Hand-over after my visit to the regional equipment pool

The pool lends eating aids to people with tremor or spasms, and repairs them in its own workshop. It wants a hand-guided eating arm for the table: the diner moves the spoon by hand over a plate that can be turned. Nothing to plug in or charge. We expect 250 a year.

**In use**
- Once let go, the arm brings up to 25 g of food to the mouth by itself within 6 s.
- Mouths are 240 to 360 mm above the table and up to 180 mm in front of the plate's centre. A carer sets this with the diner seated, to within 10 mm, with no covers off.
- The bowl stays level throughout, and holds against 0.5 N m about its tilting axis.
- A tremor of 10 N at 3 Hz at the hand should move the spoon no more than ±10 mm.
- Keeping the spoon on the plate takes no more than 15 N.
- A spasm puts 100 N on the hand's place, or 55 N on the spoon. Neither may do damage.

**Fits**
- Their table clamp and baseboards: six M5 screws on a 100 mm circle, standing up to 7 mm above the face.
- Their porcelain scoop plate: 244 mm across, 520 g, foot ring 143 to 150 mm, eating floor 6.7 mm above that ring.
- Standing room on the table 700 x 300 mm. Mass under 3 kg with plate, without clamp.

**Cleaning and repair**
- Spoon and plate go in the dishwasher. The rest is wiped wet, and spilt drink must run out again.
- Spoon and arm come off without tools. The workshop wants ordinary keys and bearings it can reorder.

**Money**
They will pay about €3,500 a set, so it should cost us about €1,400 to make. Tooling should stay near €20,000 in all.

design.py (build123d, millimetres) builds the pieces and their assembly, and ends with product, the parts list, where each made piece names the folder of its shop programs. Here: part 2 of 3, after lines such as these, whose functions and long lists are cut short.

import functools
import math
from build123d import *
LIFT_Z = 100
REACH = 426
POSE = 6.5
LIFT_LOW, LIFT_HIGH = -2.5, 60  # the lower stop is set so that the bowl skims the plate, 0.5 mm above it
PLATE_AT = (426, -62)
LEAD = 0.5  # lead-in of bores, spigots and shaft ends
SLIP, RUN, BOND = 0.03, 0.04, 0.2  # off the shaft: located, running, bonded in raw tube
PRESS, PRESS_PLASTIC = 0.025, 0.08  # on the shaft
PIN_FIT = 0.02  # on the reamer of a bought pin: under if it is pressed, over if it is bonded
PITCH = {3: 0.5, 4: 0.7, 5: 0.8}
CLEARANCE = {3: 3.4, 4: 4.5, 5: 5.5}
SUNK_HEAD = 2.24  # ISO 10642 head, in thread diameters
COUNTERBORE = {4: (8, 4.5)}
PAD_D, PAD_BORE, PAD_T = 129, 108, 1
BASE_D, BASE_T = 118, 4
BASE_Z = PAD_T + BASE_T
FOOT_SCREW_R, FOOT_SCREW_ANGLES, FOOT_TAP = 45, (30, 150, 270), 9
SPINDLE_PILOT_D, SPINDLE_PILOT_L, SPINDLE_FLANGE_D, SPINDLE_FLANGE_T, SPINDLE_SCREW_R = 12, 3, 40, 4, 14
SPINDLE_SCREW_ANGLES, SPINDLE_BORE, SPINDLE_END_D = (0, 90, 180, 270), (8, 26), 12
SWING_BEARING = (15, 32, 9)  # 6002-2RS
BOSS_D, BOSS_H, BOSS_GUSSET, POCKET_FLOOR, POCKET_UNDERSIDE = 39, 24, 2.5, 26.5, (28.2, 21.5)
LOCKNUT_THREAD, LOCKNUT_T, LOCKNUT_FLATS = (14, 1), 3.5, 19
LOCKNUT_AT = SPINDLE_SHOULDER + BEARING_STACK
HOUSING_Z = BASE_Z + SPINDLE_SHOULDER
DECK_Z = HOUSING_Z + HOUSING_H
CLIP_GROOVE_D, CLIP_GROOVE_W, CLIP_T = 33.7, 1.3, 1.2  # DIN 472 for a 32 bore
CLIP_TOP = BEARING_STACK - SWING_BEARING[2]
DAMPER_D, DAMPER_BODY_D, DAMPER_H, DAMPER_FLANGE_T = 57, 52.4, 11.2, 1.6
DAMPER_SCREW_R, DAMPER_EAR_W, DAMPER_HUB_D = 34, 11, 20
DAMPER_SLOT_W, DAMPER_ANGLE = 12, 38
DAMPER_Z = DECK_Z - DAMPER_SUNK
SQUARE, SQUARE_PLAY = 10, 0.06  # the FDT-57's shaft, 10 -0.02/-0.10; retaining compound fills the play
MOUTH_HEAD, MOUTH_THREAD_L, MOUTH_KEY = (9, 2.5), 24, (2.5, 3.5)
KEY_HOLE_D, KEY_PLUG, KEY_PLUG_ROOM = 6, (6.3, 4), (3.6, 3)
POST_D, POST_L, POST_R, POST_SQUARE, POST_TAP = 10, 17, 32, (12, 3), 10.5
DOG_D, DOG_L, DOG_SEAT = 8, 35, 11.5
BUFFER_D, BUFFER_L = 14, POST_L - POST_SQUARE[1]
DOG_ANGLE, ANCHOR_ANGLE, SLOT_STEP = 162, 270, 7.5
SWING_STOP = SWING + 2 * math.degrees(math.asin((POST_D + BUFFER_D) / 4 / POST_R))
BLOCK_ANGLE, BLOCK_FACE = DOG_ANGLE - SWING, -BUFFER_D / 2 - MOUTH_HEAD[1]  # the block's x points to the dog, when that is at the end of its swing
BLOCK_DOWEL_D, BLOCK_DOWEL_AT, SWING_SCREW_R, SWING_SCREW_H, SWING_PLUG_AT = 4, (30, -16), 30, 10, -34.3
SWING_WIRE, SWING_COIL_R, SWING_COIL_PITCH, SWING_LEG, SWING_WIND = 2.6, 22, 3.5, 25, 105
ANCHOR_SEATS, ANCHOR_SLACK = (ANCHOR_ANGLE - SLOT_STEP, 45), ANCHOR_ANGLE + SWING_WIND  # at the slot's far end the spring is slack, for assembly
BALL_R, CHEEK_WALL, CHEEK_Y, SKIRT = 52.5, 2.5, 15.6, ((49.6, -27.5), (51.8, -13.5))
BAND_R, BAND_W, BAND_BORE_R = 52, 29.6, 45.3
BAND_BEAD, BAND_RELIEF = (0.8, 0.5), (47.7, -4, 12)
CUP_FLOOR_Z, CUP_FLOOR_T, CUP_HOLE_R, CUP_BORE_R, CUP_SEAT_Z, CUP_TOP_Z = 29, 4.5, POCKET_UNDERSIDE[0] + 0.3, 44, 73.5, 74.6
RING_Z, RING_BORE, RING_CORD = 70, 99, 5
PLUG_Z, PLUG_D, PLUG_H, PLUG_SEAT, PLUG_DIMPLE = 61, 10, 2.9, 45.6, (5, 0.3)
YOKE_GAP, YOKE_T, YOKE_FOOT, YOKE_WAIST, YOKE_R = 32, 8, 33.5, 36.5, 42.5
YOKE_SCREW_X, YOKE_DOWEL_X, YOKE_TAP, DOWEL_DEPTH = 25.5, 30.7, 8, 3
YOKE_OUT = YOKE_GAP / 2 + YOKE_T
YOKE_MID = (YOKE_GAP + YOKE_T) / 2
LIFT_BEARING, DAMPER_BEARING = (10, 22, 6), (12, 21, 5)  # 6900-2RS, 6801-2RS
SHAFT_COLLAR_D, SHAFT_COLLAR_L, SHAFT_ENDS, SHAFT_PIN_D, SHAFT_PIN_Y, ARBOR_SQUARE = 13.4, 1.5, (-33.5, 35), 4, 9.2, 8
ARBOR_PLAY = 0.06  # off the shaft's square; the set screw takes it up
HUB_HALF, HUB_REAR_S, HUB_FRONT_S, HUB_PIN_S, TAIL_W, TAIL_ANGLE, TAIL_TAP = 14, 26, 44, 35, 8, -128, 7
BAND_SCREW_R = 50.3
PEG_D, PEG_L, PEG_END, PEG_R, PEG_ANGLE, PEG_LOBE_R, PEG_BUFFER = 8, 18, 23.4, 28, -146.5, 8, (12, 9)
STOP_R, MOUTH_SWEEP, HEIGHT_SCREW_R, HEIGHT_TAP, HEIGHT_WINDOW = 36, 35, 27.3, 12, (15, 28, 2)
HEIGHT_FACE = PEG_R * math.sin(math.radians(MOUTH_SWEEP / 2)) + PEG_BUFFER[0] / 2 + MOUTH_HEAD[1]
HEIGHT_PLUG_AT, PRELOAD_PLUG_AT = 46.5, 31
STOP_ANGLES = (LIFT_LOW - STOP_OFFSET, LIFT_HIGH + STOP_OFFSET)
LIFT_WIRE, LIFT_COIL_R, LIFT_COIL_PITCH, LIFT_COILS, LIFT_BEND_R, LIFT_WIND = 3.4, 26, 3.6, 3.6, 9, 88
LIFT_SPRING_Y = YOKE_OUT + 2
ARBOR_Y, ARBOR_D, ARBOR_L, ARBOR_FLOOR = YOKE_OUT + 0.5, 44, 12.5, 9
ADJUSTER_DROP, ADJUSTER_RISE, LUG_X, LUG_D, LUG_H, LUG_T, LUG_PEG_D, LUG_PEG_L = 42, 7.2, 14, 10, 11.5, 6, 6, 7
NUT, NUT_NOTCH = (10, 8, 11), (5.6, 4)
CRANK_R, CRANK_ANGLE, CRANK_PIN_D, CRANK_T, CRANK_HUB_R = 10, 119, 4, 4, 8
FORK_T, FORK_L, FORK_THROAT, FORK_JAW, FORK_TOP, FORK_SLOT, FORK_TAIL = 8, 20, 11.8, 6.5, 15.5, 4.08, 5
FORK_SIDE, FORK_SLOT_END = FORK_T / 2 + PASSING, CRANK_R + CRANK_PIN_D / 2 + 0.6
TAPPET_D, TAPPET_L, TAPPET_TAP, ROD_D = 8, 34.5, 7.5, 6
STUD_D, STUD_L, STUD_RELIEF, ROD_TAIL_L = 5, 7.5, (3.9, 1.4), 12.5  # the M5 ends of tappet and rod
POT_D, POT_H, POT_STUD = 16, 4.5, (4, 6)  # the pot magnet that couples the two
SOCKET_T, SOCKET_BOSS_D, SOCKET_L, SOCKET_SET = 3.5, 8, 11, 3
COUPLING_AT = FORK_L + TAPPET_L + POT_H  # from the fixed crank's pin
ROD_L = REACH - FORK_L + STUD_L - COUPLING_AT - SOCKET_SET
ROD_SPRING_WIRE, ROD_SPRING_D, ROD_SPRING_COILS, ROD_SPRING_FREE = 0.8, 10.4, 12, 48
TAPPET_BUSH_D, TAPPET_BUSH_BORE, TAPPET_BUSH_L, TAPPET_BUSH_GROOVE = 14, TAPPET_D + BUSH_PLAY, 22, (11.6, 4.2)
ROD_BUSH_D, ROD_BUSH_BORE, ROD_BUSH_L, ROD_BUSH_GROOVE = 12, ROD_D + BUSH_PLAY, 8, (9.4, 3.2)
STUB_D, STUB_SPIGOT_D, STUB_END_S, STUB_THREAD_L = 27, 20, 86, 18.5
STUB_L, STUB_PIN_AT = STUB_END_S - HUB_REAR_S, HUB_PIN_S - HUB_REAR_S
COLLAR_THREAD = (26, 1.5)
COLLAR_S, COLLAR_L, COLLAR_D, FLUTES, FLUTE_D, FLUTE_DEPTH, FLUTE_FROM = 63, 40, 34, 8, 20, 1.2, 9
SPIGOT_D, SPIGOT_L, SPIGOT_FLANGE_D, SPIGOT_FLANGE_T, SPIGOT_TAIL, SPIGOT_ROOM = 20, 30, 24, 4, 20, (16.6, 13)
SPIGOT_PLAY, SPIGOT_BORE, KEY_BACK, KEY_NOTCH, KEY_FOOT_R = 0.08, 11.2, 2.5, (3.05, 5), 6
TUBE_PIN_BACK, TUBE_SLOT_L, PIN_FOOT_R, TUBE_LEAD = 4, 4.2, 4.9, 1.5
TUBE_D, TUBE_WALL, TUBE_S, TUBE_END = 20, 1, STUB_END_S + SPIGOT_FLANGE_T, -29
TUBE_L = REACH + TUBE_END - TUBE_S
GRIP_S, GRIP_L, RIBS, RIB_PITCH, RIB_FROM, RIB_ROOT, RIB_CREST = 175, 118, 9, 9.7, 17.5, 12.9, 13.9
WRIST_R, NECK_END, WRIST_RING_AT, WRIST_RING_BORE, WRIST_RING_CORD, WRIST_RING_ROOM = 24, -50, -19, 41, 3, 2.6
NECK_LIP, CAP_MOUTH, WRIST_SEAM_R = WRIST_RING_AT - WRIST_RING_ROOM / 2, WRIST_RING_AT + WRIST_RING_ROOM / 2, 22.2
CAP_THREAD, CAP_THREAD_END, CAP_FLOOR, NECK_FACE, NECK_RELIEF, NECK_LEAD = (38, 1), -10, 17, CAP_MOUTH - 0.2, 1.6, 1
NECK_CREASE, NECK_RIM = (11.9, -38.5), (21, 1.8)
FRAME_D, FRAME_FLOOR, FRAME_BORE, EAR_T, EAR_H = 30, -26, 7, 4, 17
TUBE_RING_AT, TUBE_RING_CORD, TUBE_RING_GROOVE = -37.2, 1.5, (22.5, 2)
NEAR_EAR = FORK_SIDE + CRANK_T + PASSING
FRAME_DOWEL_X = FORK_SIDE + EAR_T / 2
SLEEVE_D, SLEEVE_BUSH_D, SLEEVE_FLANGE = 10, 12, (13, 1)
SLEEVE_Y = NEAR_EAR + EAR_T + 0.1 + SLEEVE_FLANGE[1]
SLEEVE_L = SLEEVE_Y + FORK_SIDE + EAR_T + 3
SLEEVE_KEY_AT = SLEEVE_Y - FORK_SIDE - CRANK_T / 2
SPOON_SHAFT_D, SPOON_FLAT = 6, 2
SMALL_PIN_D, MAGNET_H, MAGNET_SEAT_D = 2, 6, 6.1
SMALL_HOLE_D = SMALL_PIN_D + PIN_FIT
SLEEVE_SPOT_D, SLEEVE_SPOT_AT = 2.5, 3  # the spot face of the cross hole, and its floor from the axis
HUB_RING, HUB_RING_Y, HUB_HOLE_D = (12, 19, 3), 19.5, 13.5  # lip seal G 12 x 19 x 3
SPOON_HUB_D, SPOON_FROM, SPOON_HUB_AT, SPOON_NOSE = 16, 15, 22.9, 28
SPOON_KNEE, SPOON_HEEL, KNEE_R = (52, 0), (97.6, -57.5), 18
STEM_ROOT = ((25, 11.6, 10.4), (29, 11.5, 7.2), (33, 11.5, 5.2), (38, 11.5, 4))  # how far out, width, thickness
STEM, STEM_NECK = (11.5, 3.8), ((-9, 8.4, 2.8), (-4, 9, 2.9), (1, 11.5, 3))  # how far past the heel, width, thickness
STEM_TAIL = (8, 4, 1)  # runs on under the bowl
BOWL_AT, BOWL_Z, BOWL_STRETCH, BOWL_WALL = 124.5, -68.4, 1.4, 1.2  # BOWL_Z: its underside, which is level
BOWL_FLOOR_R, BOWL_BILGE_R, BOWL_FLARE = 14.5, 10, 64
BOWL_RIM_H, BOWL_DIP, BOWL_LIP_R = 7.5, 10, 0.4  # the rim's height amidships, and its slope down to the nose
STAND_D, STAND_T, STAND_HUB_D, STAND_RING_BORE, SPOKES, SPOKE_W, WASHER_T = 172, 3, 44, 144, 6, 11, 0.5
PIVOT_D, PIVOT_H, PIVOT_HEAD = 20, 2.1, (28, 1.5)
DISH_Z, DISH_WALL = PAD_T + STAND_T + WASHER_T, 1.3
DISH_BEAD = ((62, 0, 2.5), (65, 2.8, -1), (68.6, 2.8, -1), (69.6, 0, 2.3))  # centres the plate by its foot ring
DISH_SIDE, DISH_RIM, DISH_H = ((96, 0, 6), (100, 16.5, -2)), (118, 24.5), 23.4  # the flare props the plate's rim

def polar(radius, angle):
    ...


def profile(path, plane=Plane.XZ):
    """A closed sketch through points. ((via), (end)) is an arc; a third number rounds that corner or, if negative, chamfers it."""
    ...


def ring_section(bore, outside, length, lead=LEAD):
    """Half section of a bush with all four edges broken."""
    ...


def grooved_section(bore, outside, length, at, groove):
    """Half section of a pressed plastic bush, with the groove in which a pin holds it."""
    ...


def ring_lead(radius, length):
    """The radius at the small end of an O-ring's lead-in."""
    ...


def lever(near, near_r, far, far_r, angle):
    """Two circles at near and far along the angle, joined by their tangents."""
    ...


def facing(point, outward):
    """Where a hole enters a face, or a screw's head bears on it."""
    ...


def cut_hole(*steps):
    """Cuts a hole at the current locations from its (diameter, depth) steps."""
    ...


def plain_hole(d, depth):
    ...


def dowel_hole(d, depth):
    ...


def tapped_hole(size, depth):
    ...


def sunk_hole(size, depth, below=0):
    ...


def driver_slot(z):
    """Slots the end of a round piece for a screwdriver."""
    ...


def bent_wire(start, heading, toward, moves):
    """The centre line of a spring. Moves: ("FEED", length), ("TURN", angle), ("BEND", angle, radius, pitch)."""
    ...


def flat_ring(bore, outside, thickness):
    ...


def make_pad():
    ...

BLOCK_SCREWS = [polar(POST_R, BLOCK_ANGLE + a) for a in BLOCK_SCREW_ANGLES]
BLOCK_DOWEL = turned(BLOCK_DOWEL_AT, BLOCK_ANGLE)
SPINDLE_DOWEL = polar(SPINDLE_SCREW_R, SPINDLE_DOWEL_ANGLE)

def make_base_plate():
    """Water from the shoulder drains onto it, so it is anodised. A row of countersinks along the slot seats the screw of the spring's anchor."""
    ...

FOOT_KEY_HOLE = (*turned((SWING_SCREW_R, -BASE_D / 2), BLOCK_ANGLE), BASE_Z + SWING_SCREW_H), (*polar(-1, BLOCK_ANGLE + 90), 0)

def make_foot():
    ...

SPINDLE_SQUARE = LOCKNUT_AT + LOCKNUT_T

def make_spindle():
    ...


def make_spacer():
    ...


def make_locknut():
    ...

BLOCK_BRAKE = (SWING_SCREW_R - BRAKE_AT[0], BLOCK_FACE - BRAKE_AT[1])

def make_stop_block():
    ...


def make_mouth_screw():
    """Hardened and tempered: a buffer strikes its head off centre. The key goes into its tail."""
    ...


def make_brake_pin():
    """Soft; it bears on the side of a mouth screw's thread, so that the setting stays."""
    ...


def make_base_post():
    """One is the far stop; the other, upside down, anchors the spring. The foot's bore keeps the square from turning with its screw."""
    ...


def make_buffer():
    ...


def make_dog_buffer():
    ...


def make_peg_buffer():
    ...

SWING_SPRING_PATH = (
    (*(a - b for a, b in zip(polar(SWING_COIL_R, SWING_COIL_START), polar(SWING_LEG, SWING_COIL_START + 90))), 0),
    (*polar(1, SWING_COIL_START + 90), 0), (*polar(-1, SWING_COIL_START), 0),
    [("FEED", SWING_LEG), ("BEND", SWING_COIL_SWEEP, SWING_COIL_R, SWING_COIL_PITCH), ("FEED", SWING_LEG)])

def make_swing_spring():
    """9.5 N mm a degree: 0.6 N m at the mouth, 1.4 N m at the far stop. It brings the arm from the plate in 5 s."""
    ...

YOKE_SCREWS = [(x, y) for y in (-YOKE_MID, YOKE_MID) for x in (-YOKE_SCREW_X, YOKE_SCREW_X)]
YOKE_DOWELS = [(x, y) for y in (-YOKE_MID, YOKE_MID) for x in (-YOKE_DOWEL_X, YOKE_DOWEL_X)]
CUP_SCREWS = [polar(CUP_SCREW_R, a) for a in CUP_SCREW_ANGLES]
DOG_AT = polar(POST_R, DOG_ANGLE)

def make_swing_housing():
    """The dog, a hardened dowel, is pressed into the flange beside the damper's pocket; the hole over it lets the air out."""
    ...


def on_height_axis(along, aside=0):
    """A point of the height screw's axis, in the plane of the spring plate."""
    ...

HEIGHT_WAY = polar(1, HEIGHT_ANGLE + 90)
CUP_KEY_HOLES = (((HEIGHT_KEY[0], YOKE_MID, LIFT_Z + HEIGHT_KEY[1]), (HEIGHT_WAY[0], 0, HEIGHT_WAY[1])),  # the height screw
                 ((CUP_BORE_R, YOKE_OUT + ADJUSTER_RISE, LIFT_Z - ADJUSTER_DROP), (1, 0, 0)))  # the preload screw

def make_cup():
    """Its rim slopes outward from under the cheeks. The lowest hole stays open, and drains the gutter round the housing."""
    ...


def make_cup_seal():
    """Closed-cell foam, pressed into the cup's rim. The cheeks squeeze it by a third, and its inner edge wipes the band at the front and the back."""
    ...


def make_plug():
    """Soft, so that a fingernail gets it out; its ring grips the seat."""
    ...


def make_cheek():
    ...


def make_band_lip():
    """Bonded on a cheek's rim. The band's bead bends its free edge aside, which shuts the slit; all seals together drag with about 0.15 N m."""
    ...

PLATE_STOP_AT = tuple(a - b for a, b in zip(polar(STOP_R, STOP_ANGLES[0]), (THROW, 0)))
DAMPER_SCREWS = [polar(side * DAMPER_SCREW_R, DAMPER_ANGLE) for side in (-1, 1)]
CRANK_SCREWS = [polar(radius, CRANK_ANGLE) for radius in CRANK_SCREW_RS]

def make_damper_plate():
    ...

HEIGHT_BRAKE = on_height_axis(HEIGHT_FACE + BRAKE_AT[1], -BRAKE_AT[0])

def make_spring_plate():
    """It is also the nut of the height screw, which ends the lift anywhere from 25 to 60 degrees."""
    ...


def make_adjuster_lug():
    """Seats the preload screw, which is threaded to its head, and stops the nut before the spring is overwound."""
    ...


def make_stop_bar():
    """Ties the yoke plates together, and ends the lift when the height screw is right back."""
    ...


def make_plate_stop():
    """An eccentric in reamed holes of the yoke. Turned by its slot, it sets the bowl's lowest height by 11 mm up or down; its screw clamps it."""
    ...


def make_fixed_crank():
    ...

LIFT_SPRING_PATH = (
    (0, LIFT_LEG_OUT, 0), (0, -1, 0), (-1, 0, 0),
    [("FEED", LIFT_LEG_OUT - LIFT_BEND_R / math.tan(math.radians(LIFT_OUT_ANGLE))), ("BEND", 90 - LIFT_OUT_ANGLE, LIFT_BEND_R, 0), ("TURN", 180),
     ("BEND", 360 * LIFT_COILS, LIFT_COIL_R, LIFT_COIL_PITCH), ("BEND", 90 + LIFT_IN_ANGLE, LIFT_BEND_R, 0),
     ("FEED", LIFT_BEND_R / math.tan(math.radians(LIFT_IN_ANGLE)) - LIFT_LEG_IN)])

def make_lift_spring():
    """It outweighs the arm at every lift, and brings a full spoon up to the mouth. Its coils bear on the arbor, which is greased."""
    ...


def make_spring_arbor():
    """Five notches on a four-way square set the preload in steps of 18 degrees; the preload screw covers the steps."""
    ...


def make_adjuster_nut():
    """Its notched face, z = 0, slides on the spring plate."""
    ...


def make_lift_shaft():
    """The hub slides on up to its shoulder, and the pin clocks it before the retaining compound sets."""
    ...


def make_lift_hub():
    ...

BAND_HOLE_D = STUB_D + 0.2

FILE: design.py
def make_band():
    """Turns with the arm between the cheeks, and shuts the slot that the arm moves in."""
    side, (wide, high), (relief, start, end) = BAND_W / 2, BAND_BEAD, BAND_RELIEF
    edge, bead = math.sqrt(BAND_R ** 2 - side ** 2), [(BAND_BORE_R + wide + high, side), (BAND_BORE_R + wide, side + high), (BAND_BORE_R, side + high, -0.2)]
    with BuildPart() as band:
        revolve(profile([(edge, -side), ((BAND_R, 0), (edge, side)), *bead, (BAND_BORE_R, end), (relief, end), (relief, start), (BAND_BORE_R, start),
                         *((r, -z, *broken) for r, z, *broken in bead[::-1])]), Axis.Z)
        with Locations(facing((BAND_R, 0, 0), (1, 0, 0))):
            plain_hole(BAND_HOLE_D, 12)
        with Locations(facing((*polar(BAND_R, TAIL_ANGLE), -SHAFT_PIN_Y), (*polar(1, TAIL_ANGLE), 0))):
            sunk_hole(3, 9, below=BAND_R - BAND_SCREW_R)
    return band.part


def make_stub():
    """A sliding fit in the hub, so that the two spring pins can clock it before the retaining compound sets."""
    spigot, shoulder, thread = (STUB_SPIGOT_D - SLIP) / 2, HUB_FRONT_S - HUB_REAR_S, COLLAR_THREAD[0] / 2
    start = STUB_L - STUB_THREAD_L
    with BuildPart() as stub:
        revolve(profile([(TAPPET_BUSH_D / 2, 0, -LEAD), (spigot, 0, -LEAD), (spigot, shoulder), (STUB_D / 2, shoulder, -0.3), (STUB_D / 2, start - 3),
                         (thread - 1.1, start - 3), (thread - 1.1, start), (thread, start), (thread, STUB_L, -1), (SPIGOT_D / 2, STUB_L, -LEAD),
                         (SPIGOT_D / 2, TAPPET_BUSH_L), (TAPPET_BUSH_D / 2, TAPPET_BUSH_L)]), Axis.Z)
        with Locations(facing((STUB_D / 2, 0, STUB_PIN_AT), (1, 0, 0))):
            plain_hole(4, STUB_D)
        with Locations((0, thread - 2, STUB_L)):
            Box(KEY_NOTCH[0], 8, 2 * KEY_NOTCH[1], mode=Mode.SUBTRACT)
    return stub.part


COLLAR_SHOULDER = TUBE_S - COLLAR_S
COLLAR_THREAD_AT = (3.5, COLLAR_SHOULDER - 2.5)


def make_collar():
    """A union nut: it draws the arm's flange against the stub, and frees the arm without tools."""
    radius, mouth, thread, core = COLLAR_D / 2, STUB_D / 2 + 0.2, COLLAR_THREAD[0] / 2, COLLAR_THREAD[0] / 2 - 0.8
    start, end = COLLAR_THREAD_AT
    with BuildPart() as collar:
        revolve(profile([(mouth, 0, -0.3), (15, 0), ((16.4, 1.9), (radius, 4.5)), (radius, COLLAR_L - 4, 2), (13.5, COLLAR_L), (TUBE_D / 2 + 0.15, COLLAR_L, -LEAD),
                         (TUBE_D / 2 + 0.15, COLLAR_SHOULDER), (core, COLLAR_SHOULDER), (core, end), (thread, end), (thread, start), (mouth, start - 0.7)]), Axis.Z)
        with BuildSketch(Plane.XY.offset(FLUTE_FROM)):
            with PolarLocations(radius - FLUTE_DEPTH + FLUTE_D / 2, FLUTES, 180 / FLUTES):
                Circle(FLUTE_D / 2)
        extrude(amount=COLLAR_L, mode=Mode.SUBTRACT)
    return collar.part


TUBE_BORE = TUBE_D - 2 * TUBE_WALL
SPIGOT_PINS = (SPIGOT_L - KEY_BACK, SPIGOT_L + SPIGOT_FLANGE_T + TUBE_PIN_BACK)
SPIGOT_BUSH_AT = SPIGOT_PINS[1] - ROD_BUSH_L / 2


def make_arm_spigot():
    """The floor of the keeper's room stops a parted rod while the spoon crank's pin is still in its fork."""
    fit, tail, flange, room = (SPIGOT_D - SPIGOT_PLAY) / 2, (TUBE_BORE - BOND) / 2, SPIGOT_L + SPIGOT_FLANGE_T, SPIGOT_ROOM[0] / 2
    with BuildPart() as spigot:
        revolve(profile([(room, 0, -0.3), (fit, 0, -0.8), (fit, SPIGOT_L), (SPIGOT_FLANGE_D / 2, SPIGOT_L, -0.3), (SPIGOT_FLANGE_D / 2, flange, -0.3), (tail, flange),
                         (tail, flange + SPIGOT_TAIL, -LEAD), (ROD_BUSH_D / 2, flange + SPIGOT_TAIL, -LEAD), (ROD_BUSH_D / 2, SPIGOT_BUSH_AT),
                         (SPIGOT_BORE / 2, SPIGOT_BUSH_AT), (SPIGOT_BORE / 2, SPIGOT_ROOM[1], -LEAD), (room, SPIGOT_ROOM[1])]), Axis.Z)
        with Locations(*(facing((0, SPIGOT_D / 2, z), (0, 1, 0)) for z in SPIGOT_PINS)):
            plain_hole(3 - PIN_FIT, SPIGOT_D / 2)
    return spigot.part


TUBE_PINS = (TUBE_PIN_BACK, TUBE_L - TUBE_PIN_BACK)


def make_tube():
    """Both ends have a lead-in for the wrist's O-ring, so that either may go to the wrist; polishing rounds its edges, and those of the slots."""
    bore, skin, tip = TUBE_BORE / 2, TUBE_D / 2, ring_lead(TUBE_D / 2, TUBE_LEAD)
    with BuildPart() as tube:
        revolve(profile([(bore, 0), (tip, 0), (skin, TUBE_LEAD), (skin, TUBE_L - TUBE_LEAD), (tip, TUBE_L), (bore, TUBE_L)]), Axis.Z)
        with BuildSketch(Plane.XZ):
            with Locations((0, 0), (0, TUBE_L)):
                SlotCenterToCenter(2 * TUBE_SLOT_L, KEY_NOTCH[0], 90)
        extrude(amount=-TUBE_D, mode=Mode.SUBTRACT)
    return tube.part


GRIP_BORE = TUBE_D - 1


def make_grip():
    ribs = [((RIB_CREST, RIB_FROM + (k + 0.5) * RIB_PITCH), (RIB_ROOT, RIB_FROM + (k + 1) * RIB_PITCH)) for k in range(RIBS)]
    with BuildPart() as grip:
        revolve(profile([(GRIP_BORE / 2, 0), (11.2, 0), (12.2, 7), ((15.2, 13), (RIB_ROOT, RIB_FROM)), *ribs, ((13.2, 110), (11.4, GRIP_L)),
                         (GRIP_BORE / 2, GRIP_L, -LEAD)]), Axis.Z)
    return grip.part


# ---- Levelling rod

def fork_outline():
    slot = FORK_SLOT / 2
    return profile([(FORK_L, -FORK_TAIL, 1), (FORK_L, FORK_TAIL, 1), (8, FORK_TOP, 4), (-6, FORK_TOP, 4), (-6, FORK_JAW, 1), (-slot, FORK_JAW, -LEAD), (-slot, FORK_SLOT_END),
                    (slot, FORK_SLOT_END), (slot, FORK_JAW, -LEAD), (FORK_THROAT, FORK_JAW, 4), (FORK_THROAT, -FORK_TAIL, 1)], Plane.XY)


def make_fork():
    with BuildPart() as fork:
        extrude(fork_outline(), FORK_T / 2, both=True)
        with Locations(facing((FORK_L, 0, 0), (1, 0, 0))):
            plain_hole(STUD_D, FORK_L)
    return fork.part


def stud(shoulder, length, radius):
    """Half section of an M5 end, from its tip to the rim of its shoulder; the sign of length tells which way it points."""
    tip, relief, neck = shoulder + length, shoulder + math.copysign(STUD_RELIEF[1], length), STUD_RELIEF[0] / 2
    return [(0, tip), (STUD_D / 2, tip, -LEAD), (STUD_D / 2, relief), (neck, relief), (neck, shoulder), (radius, shoulder, -0.2)]


def make_tappet():
    """Its shoulder is drawn tight against the fork, and takes the bending off the thread."""
    with BuildPart() as tappet:
        revolve(profile([*stud(0, -STUD_L, TAPPET_D / 2), (TAPPET_D / 2, TAPPET_L, -0.3), (0, TAPPET_L)]), Axis.Z)
        with Locations((0, 0, TAPPET_L)):
            tapped_hole(POT_STUD[0], TAPPET_TAP)
        driver_slot(TAPPET_L)
    return tappet.part


def make_tappet_bush():
    with BuildPart() as bush:
        revolve(grooved_section(TAPPET_BUSH_BORE, TAPPET_BUSH_D, TAPPET_BUSH_L, STUB_PIN_AT, TAPPET_BUSH_GROOVE), Axis.Z)
    return bush.part


def make_rod_socket():
    """The magnet's keeper. It stands out of the loose arm; a turn of it on the rod rolls the bowl by 5 degrees."""
    with BuildPart() as socket:
        revolve(profile([(STUD_D / 2, 0), (POT_D / 2, 0, -0.3), (POT_D / 2, SOCKET_T, -0.3), (SOCKET_BOSS_D / 2, SOCKET_T), (SOCKET_BOSS_D / 2, SOCKET_L, -LEAD),
                         (STUD_D / 2, SOCKET_L)]), Axis.Z)
    return socket.part


def make_rod():
    with BuildPart() as rod:
        revolve(profile([*stud(ROD_TAIL_L, -ROD_TAIL_L, ROD_D / 2), *stud(ROD_L - STUD_L, STUD_L, ROD_D / 2)[::-1]]), Axis.Z)
    return rod.part


def slid(lift):
    """Where the cranks' pins stand along the arm."""
    return CRANK_R * math.cos(math.radians(CRANK_ANGLE - lift))


ROD_SPRING_S = (slid(POSE) + COUPLING_AT + SOCKET_T, STUB_END_S - SPIGOT_L + SPIGOT_BUSH_AT)


def make_rod_spring():
    """5 to 9 N: it holds the loose arm's rod back, so that the keeper meets the magnet at any lift."""
    return flat_ring(ROD_SPRING_D - 2 * ROD_SPRING_WIRE, ROD_SPRING_D, ROD_SPRING_S[1] - ROD_SPRING_S[0])


def make_rod_bush():
    with BuildPart() as bush:
        revolve(grooved_section(ROD_BUSH_BORE, ROD_BUSH_D, ROD_BUSH_L, ROD_BUSH_L / 2, ROD_BUSH_GROOVE), Axis.Z)
    return bush.part


# ---- Wrist

FRAME_END = TUBE_END - SPIGOT_TAIL
FRAME_PIN_AT = TUBE_END - TUBE_L + TUBE_PINS[1]
FRAME_SEAT = FRAME_PIN_AT + ROD_BUSH_L / 2
EARS = (-NEAR_EAR - EAR_T / 2, FORK_SIDE + EAR_T / 2)


def frame_section():
    tail, bore = (TUBE_BORE - BOND) / 2, ROD_BUSH_D / 2
    return profile([(bore, FRAME_END, -LEAD), (tail, FRAME_END, -LEAD), (tail, TUBE_END), (FRAME_D / 2, TUBE_END, -LEAD), (FRAME_D / 2, CAP_FLOOR, -3.5),
                    (0, CAP_FLOOR), (0, FRAME_FLOOR + 1), (FRAME_BORE / 2, FRAME_FLOOR + 1), (FRAME_BORE / 2, FRAME_SEAT), (bore, FRAME_SEAT)])


def make_wrist_frame():
    with BuildPart() as frame:
        revolve(frame_section(), Axis.Z)
        with BuildSketch(Plane.XY.offset(FRAME_FLOOR)):
            Circle(FRAME_D)
            with Locations(*((x, 0) for x in EARS)):
                Rectangle(EAR_T, EAR_H, mode=Mode.SUBTRACT)
        extrude(amount=CAP_FLOOR - FRAME_FLOOR, mode=Mode.SUBTRACT)
        with Locations(facing((FRAME_D / 2, 0, 0), (1, 0, 0))):
            plain_hole(SLEEVE_BUSH_D, FRAME_D)
        with Locations(facing((0, TUBE_D / 2, FRAME_PIN_AT), (0, 1, 0))):
            plain_hole(3 - PIN_FIT, TUBE_D / 2)
        with Locations((FRAME_DOWEL_X, 0, CAP_FLOOR)):
            dowel_hole(SMALL_HOLE_D, 3)
    return frame.part


TUBE_RING_SIDES = [TUBE_RING_AT + side * TUBE_RING_GROOVE[1] / 2 for side in (-1, 1)]


def make_wrist_neck():
    """Screws into the cap as a union nut, and clamps the frame between the two. The wrist ring is stretched onto its seat over a polished lead-in."""
    bore, seat, thread = TUBE_D / 2 + 0.1, WRIST_RING_BORE / 2 + 0.1, CAP_THREAD[0] / 2
    lip, rim, face, gland, (low, high) = NECK_LIP, NECK_LIP - NECK_RIM[1], NECK_FACE, TUBE_RING_GROOVE[0] / 2, TUBE_RING_SIDES
    with BuildPart() as neck:
        revolve(profile([(bore, NECK_END, -0.3), (11.5, NECK_END, -0.3), (*NECK_CREASE, 3), ((17.9, -29), (NECK_RIM[0], rim)), (WRIST_SEAM_R, rim, 0.6),
                         (WRIST_SEAM_R, lip), (seat, lip), (seat, face - NECK_LEAD), (ring_lead(seat, NECK_LEAD), face),
                         (thread - 0.7, face), (thread - 0.7, face + NECK_RELIEF), (thread, face + NECK_RELIEF), (thread, CAP_THREAD_END, -LEAD), (16.5, CAP_THREAD_END, -LEAD),
                         (16.5, -22), (FRAME_D / 2 + 0.15, FRAME_FLOOR), (FRAME_D / 2 + 0.15, TUBE_END), (bore, TUBE_END, -LEAD),
                         (bore, high), (gland, high), (gland, low), (bore, low)]), Axis.Z)
    return neck.part


CAP_DOWEL_D = SMALL_PIN_D + 0.1


def make_wrist_cap():
    thread, core, end = CAP_THREAD[0] / 2, CAP_THREAD[0] / 2 - 0.55, CAP_THREAD_END + 0.7
    with BuildPart() as cap:
        revolve(profile([(thread, CAP_MOUTH, -LEAD), (WRIST_SEAM_R, CAP_MOUTH), ((23.5, -9), (WRIST_R, 0)), (polar(WRIST_R, 45), (0, WRIST_R)), (0, CAP_FLOOR),
                         (12.5, CAP_FLOOR), (core, 10), (core, end), (thread, end)]), Axis.Z)
        with Locations(facing((-HUB_RING_Y, 0, 0), (-1, 0, 0))):
            cut_hole((HUB_RING[1], -5), (HUB_RING[1], 0), (HUB_HOLE_D, 0), (HUB_HOLE_D, 6))
        with Locations(facing((FRAME_DOWEL_X, 0, CAP_FLOOR), (0, 0, -1))):
            dowel_hole(CAP_DOWEL_D, 2.5)
    return cap.part


SPOON_KEY = SPOON_FLAT + SMALL_PIN_D / 2


def make_crank_sleeve():
    """The spoon's socket. The cross pin that keys the crank to it also lies on the spoon shaft's flat."""
    bore, radius, (flange, thick) = SPOON_SHAFT_D / 2, (SLEEVE_D - RUN) / 2, SLEEVE_FLANGE
    with BuildPart() as sleeve:
        revolve(profile([(bore, 0, -LEAD), (bore, -SLEEVE_L, -0.3), (radius, -SLEEVE_L, -LEAD), (radius, -thick), (flange / 2, -thick), (flange / 2, 0, -0.3)]), Axis.Z)
        with Locations(facing((0, 0, -SLEEVE_L), (0, 0, -1))):
            plain_hole(MAGNET_SEAT_D, MAGNET_H)
        with Locations(facing((SLEEVE_SPOT_AT, -SPOON_KEY, -SLEEVE_KEY_AT), (1, 0, 0))):
            cut_hole((SLEEVE_SPOT_D, -radius), (SLEEVE_SPOT_D, 0), (SMALL_HOLE_D, 0), (SMALL_HOLE_D, SLEEVE_D))
    return sleeve.part


def make_spoon_crank():
    with BuildPart() as crank:
        extrude(lever(0, CRANK_HUB_R, CRANK_R, 4, CRANK_ANGLE), CRANK_T, dir=(0, 0, 1))
        with Locations((0, 0, CRANK_T)):
            cut_hole((SLEEVE_D + 0.6, 0), (SLEEVE_D, 0.3), (SLEEVE_D, CRANK_T))
        with Locations(polar(CRANK_R, CRANK_ANGLE)):
            Hole((CRANK_PIN_D - PIN_FIT) / 2)
        with Locations(facing((SLEEVE_D, -SPOON_KEY, CRANK_T / 2), (1, 0, 0))):
            plain_hole(SMALL_HOLE_D, 2 * SLEEVE_D)
    return crank.part


SHANK_TIP = SLEEVE_Y - SLEEVE_L + MAGNET_H
FLAT_END = SLEEVE_Y - SLEEVE_KEY_AT + 3
STEM_SLOPE = math.degrees(math.atan2(SPOON_KNEE[1] - SPOON_HEEL[1], SPOON_HEEL[0] - SPOON_KNEE[0]))
KNEE_FROM = SPOON_KNEE[0] - KNEE_R * math.tan(math.radians(STEM_SLOPE / 2))
KNEE_AXIS = Axis((KNEE_FROM, 0, -KNEE_R), (0, 1, 0))


def stem_section(x, z, slope, width, thickness):
    with BuildSketch(Plane((x, 0, z), x_dir=(0, 1, 0), z_dir=(polar(1, -slope)[0], 0, polar(1, -slope)[1]))) as section:
        SlotOverall(width, thickness)
    return section.sketch


def bowl_body(wall):
    """All that lies inside the bowl, wall in from its outer face: turned about the upright, and stretched to its length."""
    top, flare = 3 * BOWL_RIM_H, math.radians(BOWL_FLARE)
    corner = BOWL_FLOOR_R - wall * math.tan(flare / 2)
    with BuildPart() as body:
        revolve(profile([(0, wall), (corner, wall, BOWL_BILGE_R - wall), (corner + (top - wall) / math.tan(flare), top), (0, top)], Plane.YZ), Axis.Z)
        scale(by=(BOWL_STRETCH, 1, 1), about=(0, 0, 0))
    return body.part


SHANK_R, SHANK_FLAT = (SPOON_SHAFT_D - SLIP) / 2, SLIP / 2 - SPOON_FLAT
SHANK = ((SHANK_TIP, 0), (SHANK_TIP, SHANK_R, -LEAD), (SPOON_FROM, SHANK_R, 0.8), (SPOON_FROM, HUB_RING[0] / 2 - 0.8), (SPOON_FROM + 2, HUB_RING[0] / 2),
         (SPOON_HUB_AT, HUB_RING[0] / 2))  # ground and left bare, for the socket and the lip seal


def make_spoon():
    """One casting of cutlery steel, coated white, with no joint or crevice. The lip at its nose is 0.8 thick and 4 mm high, and passes under the food."""
    sloped = lambda start, past, *size: stem_section(*(a + b for a, b in zip(start, polar(past, -STEM_SLOPE))), STEM_SLOPE, *size)
    neck = [sloped(SPOON_HEEL, *section) for section in STEM_NECK]
    with BuildPart() as bowl:
        add(bowl_body(0))
        split(bisect_by=Plane((0, 0, BOWL_RIM_H), z_dir=(polar(1, BOWL_DIP)[1], 0, polar(1, BOWL_DIP)[0])), keep=Keep.BOTTOM)
        fillet(bowl.faces().sort_by(Axis.Z)[-1].edges(), BOWL_LIP_R)
    with BuildPart() as spoon:
        revolve(profile([*SHANK, (SPOON_HUB_AT, SPOON_HUB_D / 2, 0.4), (SPOON_HUB_AT + 1.2, SPOON_HUB_D / 2), ((SPOON_HUB_AT + 3.4, 6.2), (SPOON_NOSE, 3)), (SPOON_NOSE, 0)]), Axis.X)
        with Locations((FLAT_END, 0, SHANK_FLAT)):
            Box(SLEEVE_L, SLEEVE_D, SLEEVE_D, align=(Align.MAX, Align.CENTER, Align.MAX), mode=Mode.SUBTRACT)
        knee = stem_section(KNEE_FROM, 0, 0, *STEM)
        loft([*(stem_section(x, 0, 0, *size) for x, *size in STEM_ROOT), knee])
        revolve(knee, KNEE_AXIS, STEM_SLOPE)
        loft([sloped(SPOON_KNEE, SPOON_KNEE[0] - KNEE_FROM, *STEM), neck[0]])
        loft(neck)
        loft([neck[-1], sloped(SPOON_HEEL, *STEM_TAIL)])
        with Locations((BOWL_AT, 0, BOWL_Z)):
            add(bowl.part)
            add(bowl_body(BOWL_WALL), mode=Mode.SUBTRACT)
    return spoon.part


# ---- Plate

def spoked_disc(bore, thickness):
    with BuildPart() as disc:
        with BuildSketch() as wheel:
            Circle(STAND_D / 2)
            Circle(STAND_RING_BORE / 2, mode=Mode.SUBTRACT)
            Circle(STAND_HUB_D / 2)
            with PolarLocations(STAND_RING_BORE / 4 + 2, SPOKES):
                Rectangle(STAND_RING_BORE / 2, SPOKE_W)
            fillet([v for v in wheel.vertices() if math.hypot(v.X, v.Y) < STAND_D / 2 - 1], 4)
            Circle(bore / 2, mode=Mode.SUBTRACT)
        extrude(amount=thickness)
    return disc.part


def make_plate_stand():
    with BuildPart() as stand:
        add(spoked_disc(CLEARANCE[3], STAND_T))
        with Locations(facing((0, 0, 0), (0, 0, -1))):
            sunk_hole(3, STAND_T)
    return stand.part


def make_stand_pad():
    """Self-adhesive micro-suction foam: its 69 cm2 cling to a smooth table with about 45 N, and peel off by hand."""
    return flat_ring(STAND_RING_BORE, STAND_D, PAD_T)


def make_thrust_washer():
    return spoked_disc(PIVOT_D + 0.2, WASHER_T)


def make_plate_pivot():
    """Its head keeps the plate base on the stand, with 0.3 mm of play."""
    journal, (head, thick) = PIVOT_D / 2 - 0.1, PIVOT_HEAD
    with BuildPart() as pivot:
        revolve(profile([(0, 0), (journal, 0, -0.3), (journal, PIVOT_H), (head / 2, PIVOT_H, -0.3), (head / 2, PIVOT_H + thick, -LEAD), (0, PIVOT_H + thick)]), Axis.Z)
        Hole(1.5)
    return pivot.part


def dish_body(wall, beyond=0):
    """Half section of all that lies inside the plate base, wall in from its outer face; its flare runs on by beyond."""
    bends = DISH_BEAD + DISH_SIDE
    corners = [Vector(0, 0), *(Vector(r, z) for r, z, _ in bends), Vector(DISH_RIM)]
    corners[-1] += (corners[-1] - corners[-2]).normalized() * beyond
    normals = [(b - a).normalized().rotate(Axis.Z, 90) for a, b in zip(corners, corners[1:])]
    centre, *points, rim = (p + (a + b) * (wall / (1 + a.dot(b))) for p, a, b in zip(corners, normals[:1] + normals, normals + normals[-1:]))
    return profile([(0, centre.Y), *((p.X, p.Y, abs(bend[2] - wall)) for p, bend in zip(points, bends)), (rim.X, rim.Y), (0, rim.Y)])


def make_plate_base():
    with BuildPart() as base:
        revolve(dish_body(0), Axis.Z)
        revolve(dish_body(DISH_WALL), Axis.Z, mode=Mode.SUBTRACT)
        split(bisect_by=Plane.XY.offset(DISH_H), keep=Keep.BOTTOM)
        Hole(PIVOT_D / 2)
    return base.part


# ---- Bought parts

def make_plate():
    """Porcelain. The inner wall pushes the food onto the spoon, and leans out by 7 degrees, so that the spoon slides up it freely. Heights from the table."""
    stands = DISH_Z + DISH_WALL
    with BuildPart() as plate:
        revolve(profile([(0, 9.3), (70, 9.3), (71.5, stands), (75, stands), (77, 9.6), ((88.5, 13.5), (95, 22.5)), (97.5, 26), (112, 28.2), (120.8, 30.2),
                         ((122, 32), (119.8, 33.4)), (104, 29.8, 5), (95, 37.3), ((92.4, 37.9), (90.8, 35.7)), (89.3, 23), ((85.3, 15.4), (77, 12.5)), (0, 12.5)]), Axis.Z)
    return plate.part


def key_socket(across, z, depth):
    with BuildSketch(Plane.XY.offset(z)) as hexagon:
        RegularPolygon(across / 2, 6, major_radius=False)
    extrude(hexagon.sketch, -depth, mode=Mode.SUBTRACT)


@functools.cache
def make_sunk_screw(d, length):
    head = SUNK_HEAD * d / 2
    with BuildPart() as screw:
        revolve(profile([(0, 0), (head, 0), (d / 2, d / 2 - head), (d / 2, -length, -0.1 * d), (0, -length)]), Axis.Z)
        key_socket({3: 2, 4: 2.5, 5: 3}[d], 0, 0.4 * d)
    return screw.part


@functools.cache
def make_cap_screw(d, length):
    head = 0.75 * d + 0.5
    with BuildPart() as screw:
        revolve(profile([(0, d), (head, d, -0.08 * d), (head, 0), (d / 2, 0), (d / 2, -length, -0.11 * d), (0, -length)]), Axis.Z)
        key_socket(d - 1, d, 0.55 * d)
    return screw.part


@functools.cache
def make_button_screw(d, length):
    with BuildPart() as screw:
        revolve(profile([(0, 0.55 * d), (0.4 * d, 0.55 * d), ((0.72 * d, 0.37 * d), (0.95 * d, 0.08 * d)), (0.95 * d, 0), (d / 2, 0), (d / 2, -length, -0.11 * d), (0, -length)]), Axis.Z)
        key_socket({3: 2, 4: 2.5, 5: 3}[d], 0.55 * d, 0.33 * d)
    return screw.part


def make_set_screw(length):
    with BuildPart() as screw:
        revolve(profile([(0, 0), (2, 0), (2, -length, -0.45), (0, -length)]), Axis.Z)
        key_socket(2, 0, 3)
    return screw.part


@functools.cache
def make_pin(d, length, edge=0.1):
    with BuildPart() as pin:
        revolve(profile([(0, 0), (d / 2, 0, -edge * d), (d / 2, length, -edge * d), (0, length)]), Axis.Z)
    return pin.part


@functools.cache
def make_bush(bore, outside, length, lead=0.2):
    with BuildPart() as bush:
        revolve(ring_section(bore, outside, length, lead), Axis.Z)
    return bush.part


def make_bearing_rings(bore, outside, width):
    between = bore + 0.32 * (outside - bore)
    return make_bush(bore, between, width), make_bush(between + 0.1, outside, width)


def make_o_ring(bore, cord):
    with BuildPart() as ring:
        Torus((bore + cord) / 2, cord / 2)
    return ring.part


def make_spring_pin(d, length):
    return make_bush(0.55 * d, d, length, 0.08 * d)

def make_lip_seal():
    """The lip is 0.3 under the shaft, and points outward."""
    bore, outside, width = HUB_RING[0] / 2, HUB_RING[1] / 2, HUB_RING[2]
    with BuildPart() as seal:
        revolve(profile([(bore + 0.5, 0), (outside, 0, -0.3), (outside, width, -0.3), (bore + 0.6, width), (bore - 0.15, width - 1)]), Axis.Z)
    return seal.part


def make_pot_magnet():
    with BuildPart() as magnet:
        revolve(profile([(0, -POT_STUD[1]), (POT_STUD[0] / 2, -POT_STUD[1], -0.4), (POT_STUD[0] / 2, 0), (POT_D / 2, 0, LEAD), (POT_D / 2, POT_H), (0, POT_H)]), Axis.Z)
    return magnet.part


def make_key_plug():
    """It stays in its hole: the key goes through a slit in its face, which shuts again."""
    (outside, length), (room, depth) = KEY_PLUG, KEY_PLUG_ROOM
    with BuildPart() as plug:
        revolve(profile([(room / 2, 0), (outside / 2, 0, -LEAD), (outside / 2, length, 0.3), (0, length), (0, depth), (room / 2, depth)]), Axis.Z)
    return plug.part


def make_insert():
    with BuildPart() as insert:
        Cylinder(2, 3, align=(Align.CENTER, Align.CENTER, Align.MAX))
        Hole(1.5)
    return insert.part


def make_circlip():
    with BuildPart() as clip:
        with BuildSketch():
            Circle(CLIP_GROOVE_D / 2)
            with Locations((0.6, 0)):
                Circle(CLIP_GROOVE_D / 2 - 2.6, mode=Mode.SUBTRACT)
            with Locations(polar(13.9, -25), polar(13.9, 25)):
                Circle(2.4)
                Circle(1.25, mode=Mode.SUBTRACT)
            Rectangle(CLIP_GROOVE_D, 7, align=(Align.MIN, Align.CENTER), mode=Mode.SUBTRACT)
        extrude(amount=CLIP_T)
    return clip.part


def make_damper_case():
    with BuildPart() as case:
        with BuildSketch():
            Circle(DAMPER_D / 2)
            SlotCenterToCenter(2 * DAMPER_SCREW_R, DAMPER_EAR_W)
            with GridLocations(2 * DAMPER_SCREW_R, 0, 2, 1):
                Circle(CLEARANCE[5] / 2, mode=Mode.SUBTRACT)
        extrude(amount=DAMPER_FLANGE_T)
        Cylinder(DAMPER_BODY_D / 2, DAMPER_H, align=(Align.CENTER, Align.CENTER, Align.MIN))
        chamfer(case.edges().group_by(Axis.Z)[-1], 1.2)
        Hole(DAMPER_HUB_D / 2 + 0.05)
    return case.part


def make_damper_rotor():
    with BuildPart() as rotor:
        with BuildSketch(Plane.XY.offset(0.2)):
            Circle(DAMPER_HUB_D / 2)
            Rectangle(SQUARE, SQUARE, mode=Mode.SUBTRACT)
        extrude(amount=DAMPER_H - 0.2)
        chamfer(rotor.edges().filter_by(GeomType.LINE).filter_by(Plane.XY), LEAD)
    return rotor.part


if __name__ == "__main__":
    UP, DOWN, NEAR, FAR = (0, 0, 1), (0, 0, -1), (0, -1, 0), (0, 1, 0)
    SHOULDER = Pos(0, 0, LIFT_Z)
    ARM = SHOULDER * Rot(0, -POSE, 0)
    WRIST = Pos((ARM * Pos(REACH, 0, 0)).position)
    TRAY = Pos(*PLATE_AT, 0)
    OUT, BACK, TOP = (*polar(1, POSE)[:1], 0, polar(1, POSE)[1]), (-polar(1, POSE)[0], 0, -polar(1, POSE)[1]), (-polar(1, POSE)[1], 0, polar(1, POSE)[0])
    SLID = slid(POSE)

    def near(y, x=0, z=0):
        """Across the arm, with the piece's z toward the user."""
        return Pos(x, y, z) * Rot(90, 0, 0)

    def far(y, x=0, z=0):
        return Pos(x, y, z) * Rot(-90, 0, 0)

    def along(s):
        """On the arm, with the piece's z outward and its y up."""
        return ARM * Plane.YZ.offset(s).location

    def radial(s, r):
        """A pin that stands in the top of the arm."""
        return ARM * Pos(s, 0, r)

    post, buffer, cheek, plug, fork, rod_bush = make_base_post(), make_buffer(), make_cheek(), make_plug(), make_fork(), make_rod_bush()
    swing_inner, swing_outer = make_bearing_rings(*SWING_BEARING)
    lift_inner, lift_outer = make_bearing_rings(*LIFT_BEARING)
    damper_inner, damper_outer = make_bearing_rings(*DAMPER_BEARING)
    case, rotor, insert = make_damper_case(), make_damper_rotor(), make_insert()
    posts = [Rot(0, 0, a) * Pos(POST_R, 0, BASE_Z) for a in (DOG_ANGLE + SWING_STOP, ANCHOR_ANGLE)]
    mouth_screw, brake, key_plug, lip = make_mouth_screw(), make_brake_pin(), make_key_plug(), make_band_lip()
    block, spring_side = Pos(0, 0, BASE_Z) * Rot(0, 0, BLOCK_ANGLE), SHOULDER * near(YOKE_MID)
    dog, peg = Pos(*DOG_AT, HOUSING_Z + BOSS_H + DOG_SEAT - DOG_L), ARM * near(PEG_END, *polar(PEG_R, PEG_ANGLE))
    stops = [polar(STOP_R, a) for a in STOP_ANGLES]
    swing_bearings = [Pos(0, 0, HOUSING_Z + z) for z in (0, CLIP_TOP)]
    swing_damper, lift_damper = Pos(0, 0, DAMPER_Z) * Rot(180, 0, 0), SHOULDER * near(-YOKE_OUT)
    sides = (Rot(0, 0, 180), Location())
    crank_x, crank_z = polar(CRANK_R, CRANK_ANGLE)
    nut_x = (NUT_NOTCH[0] - LIFT_WIRE) / 2
    arbor = ARM * far(ARBOR_Y)
    spoon = WRIST * Rot(0, 0, -90)
    socket_mouth = WRIST * near(-SLEEVE_Y)

    assembly = Compound(children=[
        Pos(0, 0, PAD_T) * make_base_plate(),  # Base plate-1
        Location() * make_pad(),  # Pad-1
        Location() * make_foot(),  # Foot-1
        Pos(0, 0, BASE_Z) * make_spindle(),  # Spindle-1
        Pos(*SPINDLE_DOWEL, BASE_Z + SPINDLE_FLANGE_T - 6) * make_pin(3, 6),  # Spindle dowel-1
        *[facing((*polar(SPINDLE_SCREW_R, a), PAD_T), DOWN) * make_sunk_screw(4, 8) for a in SPINDLE_SCREW_ANGLES],  # Spindle screw
        *[facing((*polar(FOOT_SCREW_R, a), PAD_T), DOWN) * make_sunk_screw(4, 12) for a in FOOT_SCREW_ANGLES],  # Foot screw
        *[place * facing((0, 0, -BASE_T), DOWN) * make_sunk_screw(5, 12) for place in posts],  # Post screw
        posts[0] * post,  # Base post-1
        posts[1] * facing((0, 0, POST_L), DOWN) * post,  # Base post-2
        block * make_stop_block(),  # Stop block-1
        *[facing((x, y, PAD_T), DOWN) * make_sunk_screw(5, 12) for x, y in BLOCK_SCREWS],  # Post screw
        Pos(*BLOCK_DOWEL, PAD_T) * make_pin(BLOCK_DOWEL_D, 2 * BASE_T),  # Block dowel-1
        block * far(BLOCK_FACE, SWING_SCREW_R, SWING_SCREW_H) * mouth_screw,  # Mouth screw-1
        block * Pos(*BLOCK_BRAKE, SWING_SCREW_H) * brake,  # Brake pin-1
        block * near(SWING_PLUG_AT, SWING_SCREW_R, SWING_SCREW_H) * key_plug,  # Key plug-1
        Pos(0, 0, BASE_Z + SWING_WIRE / 2) * make_swing_spring(),  # Swing spring-1
        *[place * swing_inner for place in swing_bearings],  # Swing bearing inner
        *[place * swing_outer for place in swing_bearings],  # Swing bearing outer
        Pos(0, 0, HOUSING_Z + SWING_BEARING[2]) * make_spacer(),  # Spacer-1
        Pos(0, 0, HOUSING_Z + CLIP_TOP - CLIP_T) * make_circlip(),  # Circlip-1
        Pos(0, 0, BASE_Z + LOCKNUT_AT) * make_locknut(),  # Locknut-1
        Pos(0, 0, HOUSING_Z) * make_swing_housing(),  # Swing housing-1
        dog * make_pin(DOG_D, DOG_L, 0.05),  # Dog post-1
        dog * make_dog_buffer(),  # Dog buffer-1
        *[facing((x, y, HOUSING_Z + BOSS_H + COUNTERBORE[4][1]), DOWN) * make_cap_screw(4, 16) for x, y in YOKE_SCREWS],  # Housing screw
        *[Pos(x, y, DECK_Z - DOWEL_DEPTH) * make_pin(3, 2 * DOWEL_DEPTH) for x, y in YOKE_DOWELS],  # Yoke dowel
        swing_damper * case,  # Damper case-1
        swing_damper * rotor,  # Damper rotor-1
        *[Pos(side * DAMPER_SCREW_R, 0, DAMPER_Z) * make_button_screw(5, 8) for side in (-1, 1)],  # Damper screw
        Location() * make_cup(),  # Cup-1
        *[facing((x, y, CUP_FLOOR_Z), DOWN) * make_sunk_screw(3, 10) for x, y in CUP_SCREWS],  # Short screw
        Pos(0, 0, CUP_SEAT_Z) * make_cup_seal(),  # Cup seal-1
        spring_side * facing((*on_height_axis(HEIGHT_PLUG_AT), 0), (*HEIGHT_WAY, 0)) * key_plug,  # Key plug-2
        facing((PRELOAD_PLUG_AT, YOKE_OUT + ADJUSTER_RISE, LIFT_Z - ADJUSTER_DROP), (1, 0, 0)) * key_plug,  # Key plug-3
        Pos(0, 0, RING_Z) * make_o_ring(RING_BORE, RING_CORD),  # Shoulder ring-1
        *[SHOULDER * side * cheek for side in sides],  # Cheek
        *[SHOULDER * side * near(CHEEK_Y) * lip for side in sides],  # Band lip
        *[side * far(CUP_BORE_R - 0.1, z=PLUG_Z) * insert for side in sides],  # Insert
        *[side * far(PLUG_SEAT, z=PLUG_Z) * make_button_screw(3, 5) for side in sides],  # Cheek screw
        *[side * far(PLUG_SEAT, z=PLUG_Z) * plug for side in sides],  # Plug
        SHOULDER * near(-YOKE_GAP / 2) * make_damper_plate(),  # Damper plate-1
        SHOULDER * near(YOKE_GAP / 2) * make_spring_plate(),  # Spring plate-1
        spring_side * facing((*on_height_axis(HEIGHT_FACE), 0), (-HEIGHT_WAY[0], -HEIGHT_WAY[1], 0)) * mouth_screw,  # Mouth screw-2
        spring_side * Pos(*HEIGHT_BRAKE) * brake,  # Brake pin-2
        SHOULDER * near(-YOKE_GAP / 2) * damper_inner,  # Damper bearing inner-1
        SHOULDER * near(-YOKE_GAP / 2) * damper_outer,  # Damper bearing outer-1
        SHOULDER * far(YOKE_GAP / 2) * lift_inner,  # Lift bearing inner-1
        SHOULDER * far(YOKE_GAP / 2) * lift_outer,  # Lift bearing outer-1
        SHOULDER * near(YOKE_GAP / 2, *PLATE_STOP_AT) * make_plate_stop(),  # Plate stop-1
        SHOULDER * near(YOKE_GAP / 2, *stops[1]) * make_stop_bar(),  # Stop bar-1
        *[SHOULDER * near(y, *at) * buffer for at in stops for y in (0, BUFFER_L)],  # Buffer
        SHOULDER * near(-YOKE_OUT, *stops[1]) * make_button_screw(5, 16),  # Stop screw-1
        *[SHOULDER * far(YOKE_OUT, x, z) * make_button_screw(5, 16) for x, z in (PLATE_STOP_AT, stops[1])],  # Stop screw
        SHOULDER * near(-YOKE_GAP / 2) * make_fixed_crank(),  # Fixed crank-1
        SHOULDER * near(FORK_T / 2 - 0.2, crank_x, crank_z) * make_pin(CRANK_PIN_D, 16),  # Fixed crank pin-1
        *[SHOULDER * far(-FORK_SIDE, *at) * make_sunk_screw(3, 16) for at in CRANK_SCREWS],  # Crank screw
        lift_damper * Rot(0, 0, DAMPER_ANGLE + 180) * case,  # Damper case-2
        lift_damper * Rot(0, 0, POSE) * rotor,  # Damper rotor-2
        *[lift_damper * Pos(*at, DAMPER_FLANGE_T) * make_button_screw(5, 8) for at in DAMPER_SCREWS],  # Damper screw
        SHOULDER * far(LIFT_SPRING_Y) * make_lift_spring(),  # Lift spring-1
        arbor * make_spring_arbor(),  # Spring arbor-1
        arbor * facing(((ARBOR_SQUARE - ARBOR_PLAY) / 2 + 8, 0, ARBOR_FLOOR / 2), (1, 0, 0)) * make_set_screw(8),  # Set screw-1
        SHOULDER * far(YOKE_OUT + 0.1, nut_x, -ADJUSTER_DROP) * make_adjuster_nut(),  # Adjuster nut-1
        SHOULDER * far(YOKE_OUT, LUG_X, -ADJUSTER_DROP) * make_adjuster_lug(),  # Adjuster lug-1
        facing((LUG_X + LUG_T / 2, YOKE_OUT + ADJUSTER_RISE, LIFT_Z - ADJUSTER_DROP), (1, 0, 0)) * make_cap_screw(4, 25),  # Preload screw-1
        ARM * near(0) * make_lift_hub(),  # Lift hub-1
        ARM * near(0) * make_lift_shaft(),  # Lift shaft-1
        ARM * Pos(0, SHAFT_PIN_Y, -12) * make_spring_pin(SHAFT_PIN_D, 24),  # Shaft pin-1
        peg * make_pin(PEG_D, PEG_L, 0.05),  # Peg-1
        peg * make_peg_buffer(),  # Peg buffer-1
        ARM * near(0) * make_band(),  # Band-1
        ARM * near(0) * facing((*polar(BAND_SCREW_R, TAIL_ANGLE), -SHAFT_PIN_Y), (*polar(1, TAIL_ANGLE), 0)) * make_sunk_screw(3, 10),  # Short screw-5
        along(HUB_REAR_S) * make_stub(),  # Stub-1
        *[ARM * way(y, HUB_PIN_S) * make_spring_pin(4, 8) for way, y in ((near, 8 - HUB_HALF), (far, HUB_HALF - 8))],  # Stub pin
        along(HUB_REAR_S) * make_tappet_bush(),  # Tappet bush-1
        along(COLLAR_S) * make_collar(),  # Collar-1
        along(STUB_END_S - SPIGOT_L) * make_arm_spigot(),  # Arm spigot-1
        radial(STUB_END_S - KEY_BACK, KEY_FOOT_R) * make_pin(3, 6),  # Key pin-1
        along(TUBE_S) * make_tube(),  # Tube-1
        *[radial(TUBE_S + s, PIN_FOOT_R) * make_pin(3, 5) for s in TUBE_PINS],  # Tube pin
        along(GRIP_S) * make_grip(),  # Grip-1
        *[along(TUBE_S + s - ROD_BUSH_L / 2) * rod_bush for s in TUBE_PINS],  # Rod bush
        along(REACH) * make_wrist_frame(),  # Wrist frame-1
        along(REACH) * Pos(FRAME_DOWEL_X, 0, CAP_FLOOR - 3) * make_pin(SMALL_PIN_D, 6),  # Cap dowel-1
        along(REACH) * make_wrist_neck(),  # Wrist neck-1
        along(REACH + TUBE_RING_AT) * make_o_ring(TUBE_D, TUBE_RING_CORD),  # Tube ring-1
        along(REACH + WRIST_RING_AT) * make_o_ring(WRIST_RING_BORE, WRIST_RING_CORD),  # Wrist ring-1
        along(REACH) * make_wrist_cap(),  # Wrist cap-1
        *[WRIST * near(y + EAR_T / 2) * make_bush(SLEEVE_D, SLEEVE_BUSH_D + PRESS_PLASTIC, EAR_T) for y in EARS],  # Wrist bush
        ARM * near(0, SLID) * fork,  # Fork-1
        ARM * Pos(REACH + SLID, 0, 0) * Rot(0, 0, 180) * near(0) * fork,  # Fork-2
        along(SLID + FORK_L) * make_tappet(),  # Tappet-1
        along(SLID + FORK_L + TAPPET_L) * make_pot_magnet(),  # Rod magnet-1
        along(SLID + COUPLING_AT) * make_rod_socket(),  # Rod socket-1
        along(SLID + COUPLING_AT + SOCKET_SET) * make_rod(),  # Rod-1
        along(ROD_SPRING_S[0]) * make_rod_spring(),  # Rod spring-1
        socket_mouth * make_crank_sleeve(),  # Crank sleeve-1
        WRIST * near(-FORK_SIDE) * make_spoon_crank(),  # Spoon crank-1
        WRIST * near(FORK_T / 2 - 0.4, crank_x, crank_z) * make_pin(CRANK_PIN_D, 12),  # Spoon crank pin-1
        socket_mouth * facing((-7, -SPOON_KEY, -SLEEVE_KEY_AT), (1, 0, 0)) * make_pin(SMALL_PIN_D, 14),  # Cross pin-1
        socket_mouth * Pos(0, 0, -SLEEVE_L) * make_pin(SPOON_SHAFT_D, MAGNET_H, 0.03),  # Spoon magnet-1
        WRIST * near(-HUB_RING_Y) * make_lip_seal(),  # Hub ring-1
        spoon * make_spoon(),  # Spoon-1
        TRAY * make_stand_pad(),  # Stand pad-1
        TRAY * Pos(0, 0, PAD_T) * make_plate_stand(),  # Plate stand-1
        TRAY * Pos(0, 0, PAD_T + STAND_T) * make_thrust_washer(),  # Thrust washer-1
        TRAY * Pos(0, 0, PAD_T + STAND_T) * make_plate_pivot(),  # Plate pivot-1
        TRAY * facing((0, 0, PAD_T), DOWN) * make_sunk_screw(3, 6),  # Pivot screw-1
        TRAY * Pos(0, 0, DISH_Z) * make_plate_base(),  # Plate base-1
        TRAY * make_plate(),  # Plate-1
    ])

    def copies(name, *numbers):
        return [f"{name}-{n}" for n in numbers]

    def made(name, material, finish, **more):
        return {name: {"folder": name.lower().replace(" ", "_"), "material": material, "finish": finish, **more}}

    def thread(male, size, start, end, axis=2):
        ends = [[value * (k == axis) for k in range(3)] for value in (start, end)]
        return {"male": male, "d": size[0], "pitch": size[1], "from": ends[0], "to": ends[1]}

    def put(names, way, travel, **more):
        return {"put": [names] if isinstance(names, str) else names, "from": list(way), "travel": travel, **more}

    def point(place, x=0, y=0, z=0):
        return list((place * Pos(x, y, z)).position)

    POM, ALU, HARD_ALU, INOX, FERRITIC = "acetal (POM)", "aluminium 6061-T6", "aluminium 7075-T6", "stainless steel 303", "stainless steel 430"
    HARD_INOX, SPRING_INOX, AMBER = "stainless steel 420", "stainless spring steel 301", "#c98a1e plastic"  # 420 bar is sold tempered, to a yield of 500 MPa
    M4, M5, ANODISED = (4, PITCH[4]), (5, PITCH[5]), "dark grey aluminium"
    WHITE, BLACK, RUBBER, BRIGHT = "white plastic", "black plastic", "black rubber", "stainless steel"
    DAMPER = "rotary disc damper FDT-57, two-way, 4.7 N m at 20 rpm, up to 50 rpm, rotor with 10 mm square"
    LIFT_RANGE = [LIFT_LOW - POSE, LIFT_HIGH - POSE]
    swing_wire, lift_wire = bent_wire(*SWING_SPRING_PATH), bent_wire(*LIFT_SPRING_PATH)
    bowl = point(spoon, BOWL_AT, 0, BOWL_Z + BOWL_WALL)
    slack_anchor = [a - b for a, b in zip((*polar(POST_R, ANCHOR_SLACK), 0), (*polar(POST_R, ANCHOR_ANGLE), 0))]
    hand = point(ARM, GRIP_S + GRIP_L / 2)
    swing_key, height_key = FOOT_KEY_HOLE[1], CUP_KEY_HOLES[0][1]

    def scaled(way, length):
        return [length * v for v in way]

    product = {
        "name": "Hand-guided eating arm",
        "yearly": 250,
        "pieces": {
            **made("Base plate", HARD_ALU, "aluminium"),
            **made("Pad", "rubber EPDM", RUBBER),
            **made("Foot", POM, WHITE),
            **made("Spindle", HARD_INOX, BRIGHT, threads=[thread(True, LOCKNUT_THREAD, LOCKNUT_AT, SPINDLE_SQUARE)]),
            **made("Base post", INOX, BRIGHT),
            **made("Stop block", ALU, "aluminium"),
            **made("Mouth screw", HARD_INOX, BRIGHT, threads=[thread(True, M5, -MOUTH_THREAD_L, -STUD_RELIEF[1])]),
            **made("Brake pin", "TPU", AMBER),
            **made("Buffer", "TPU", AMBER),
            **made("Dog buffer", "TPU", AMBER),
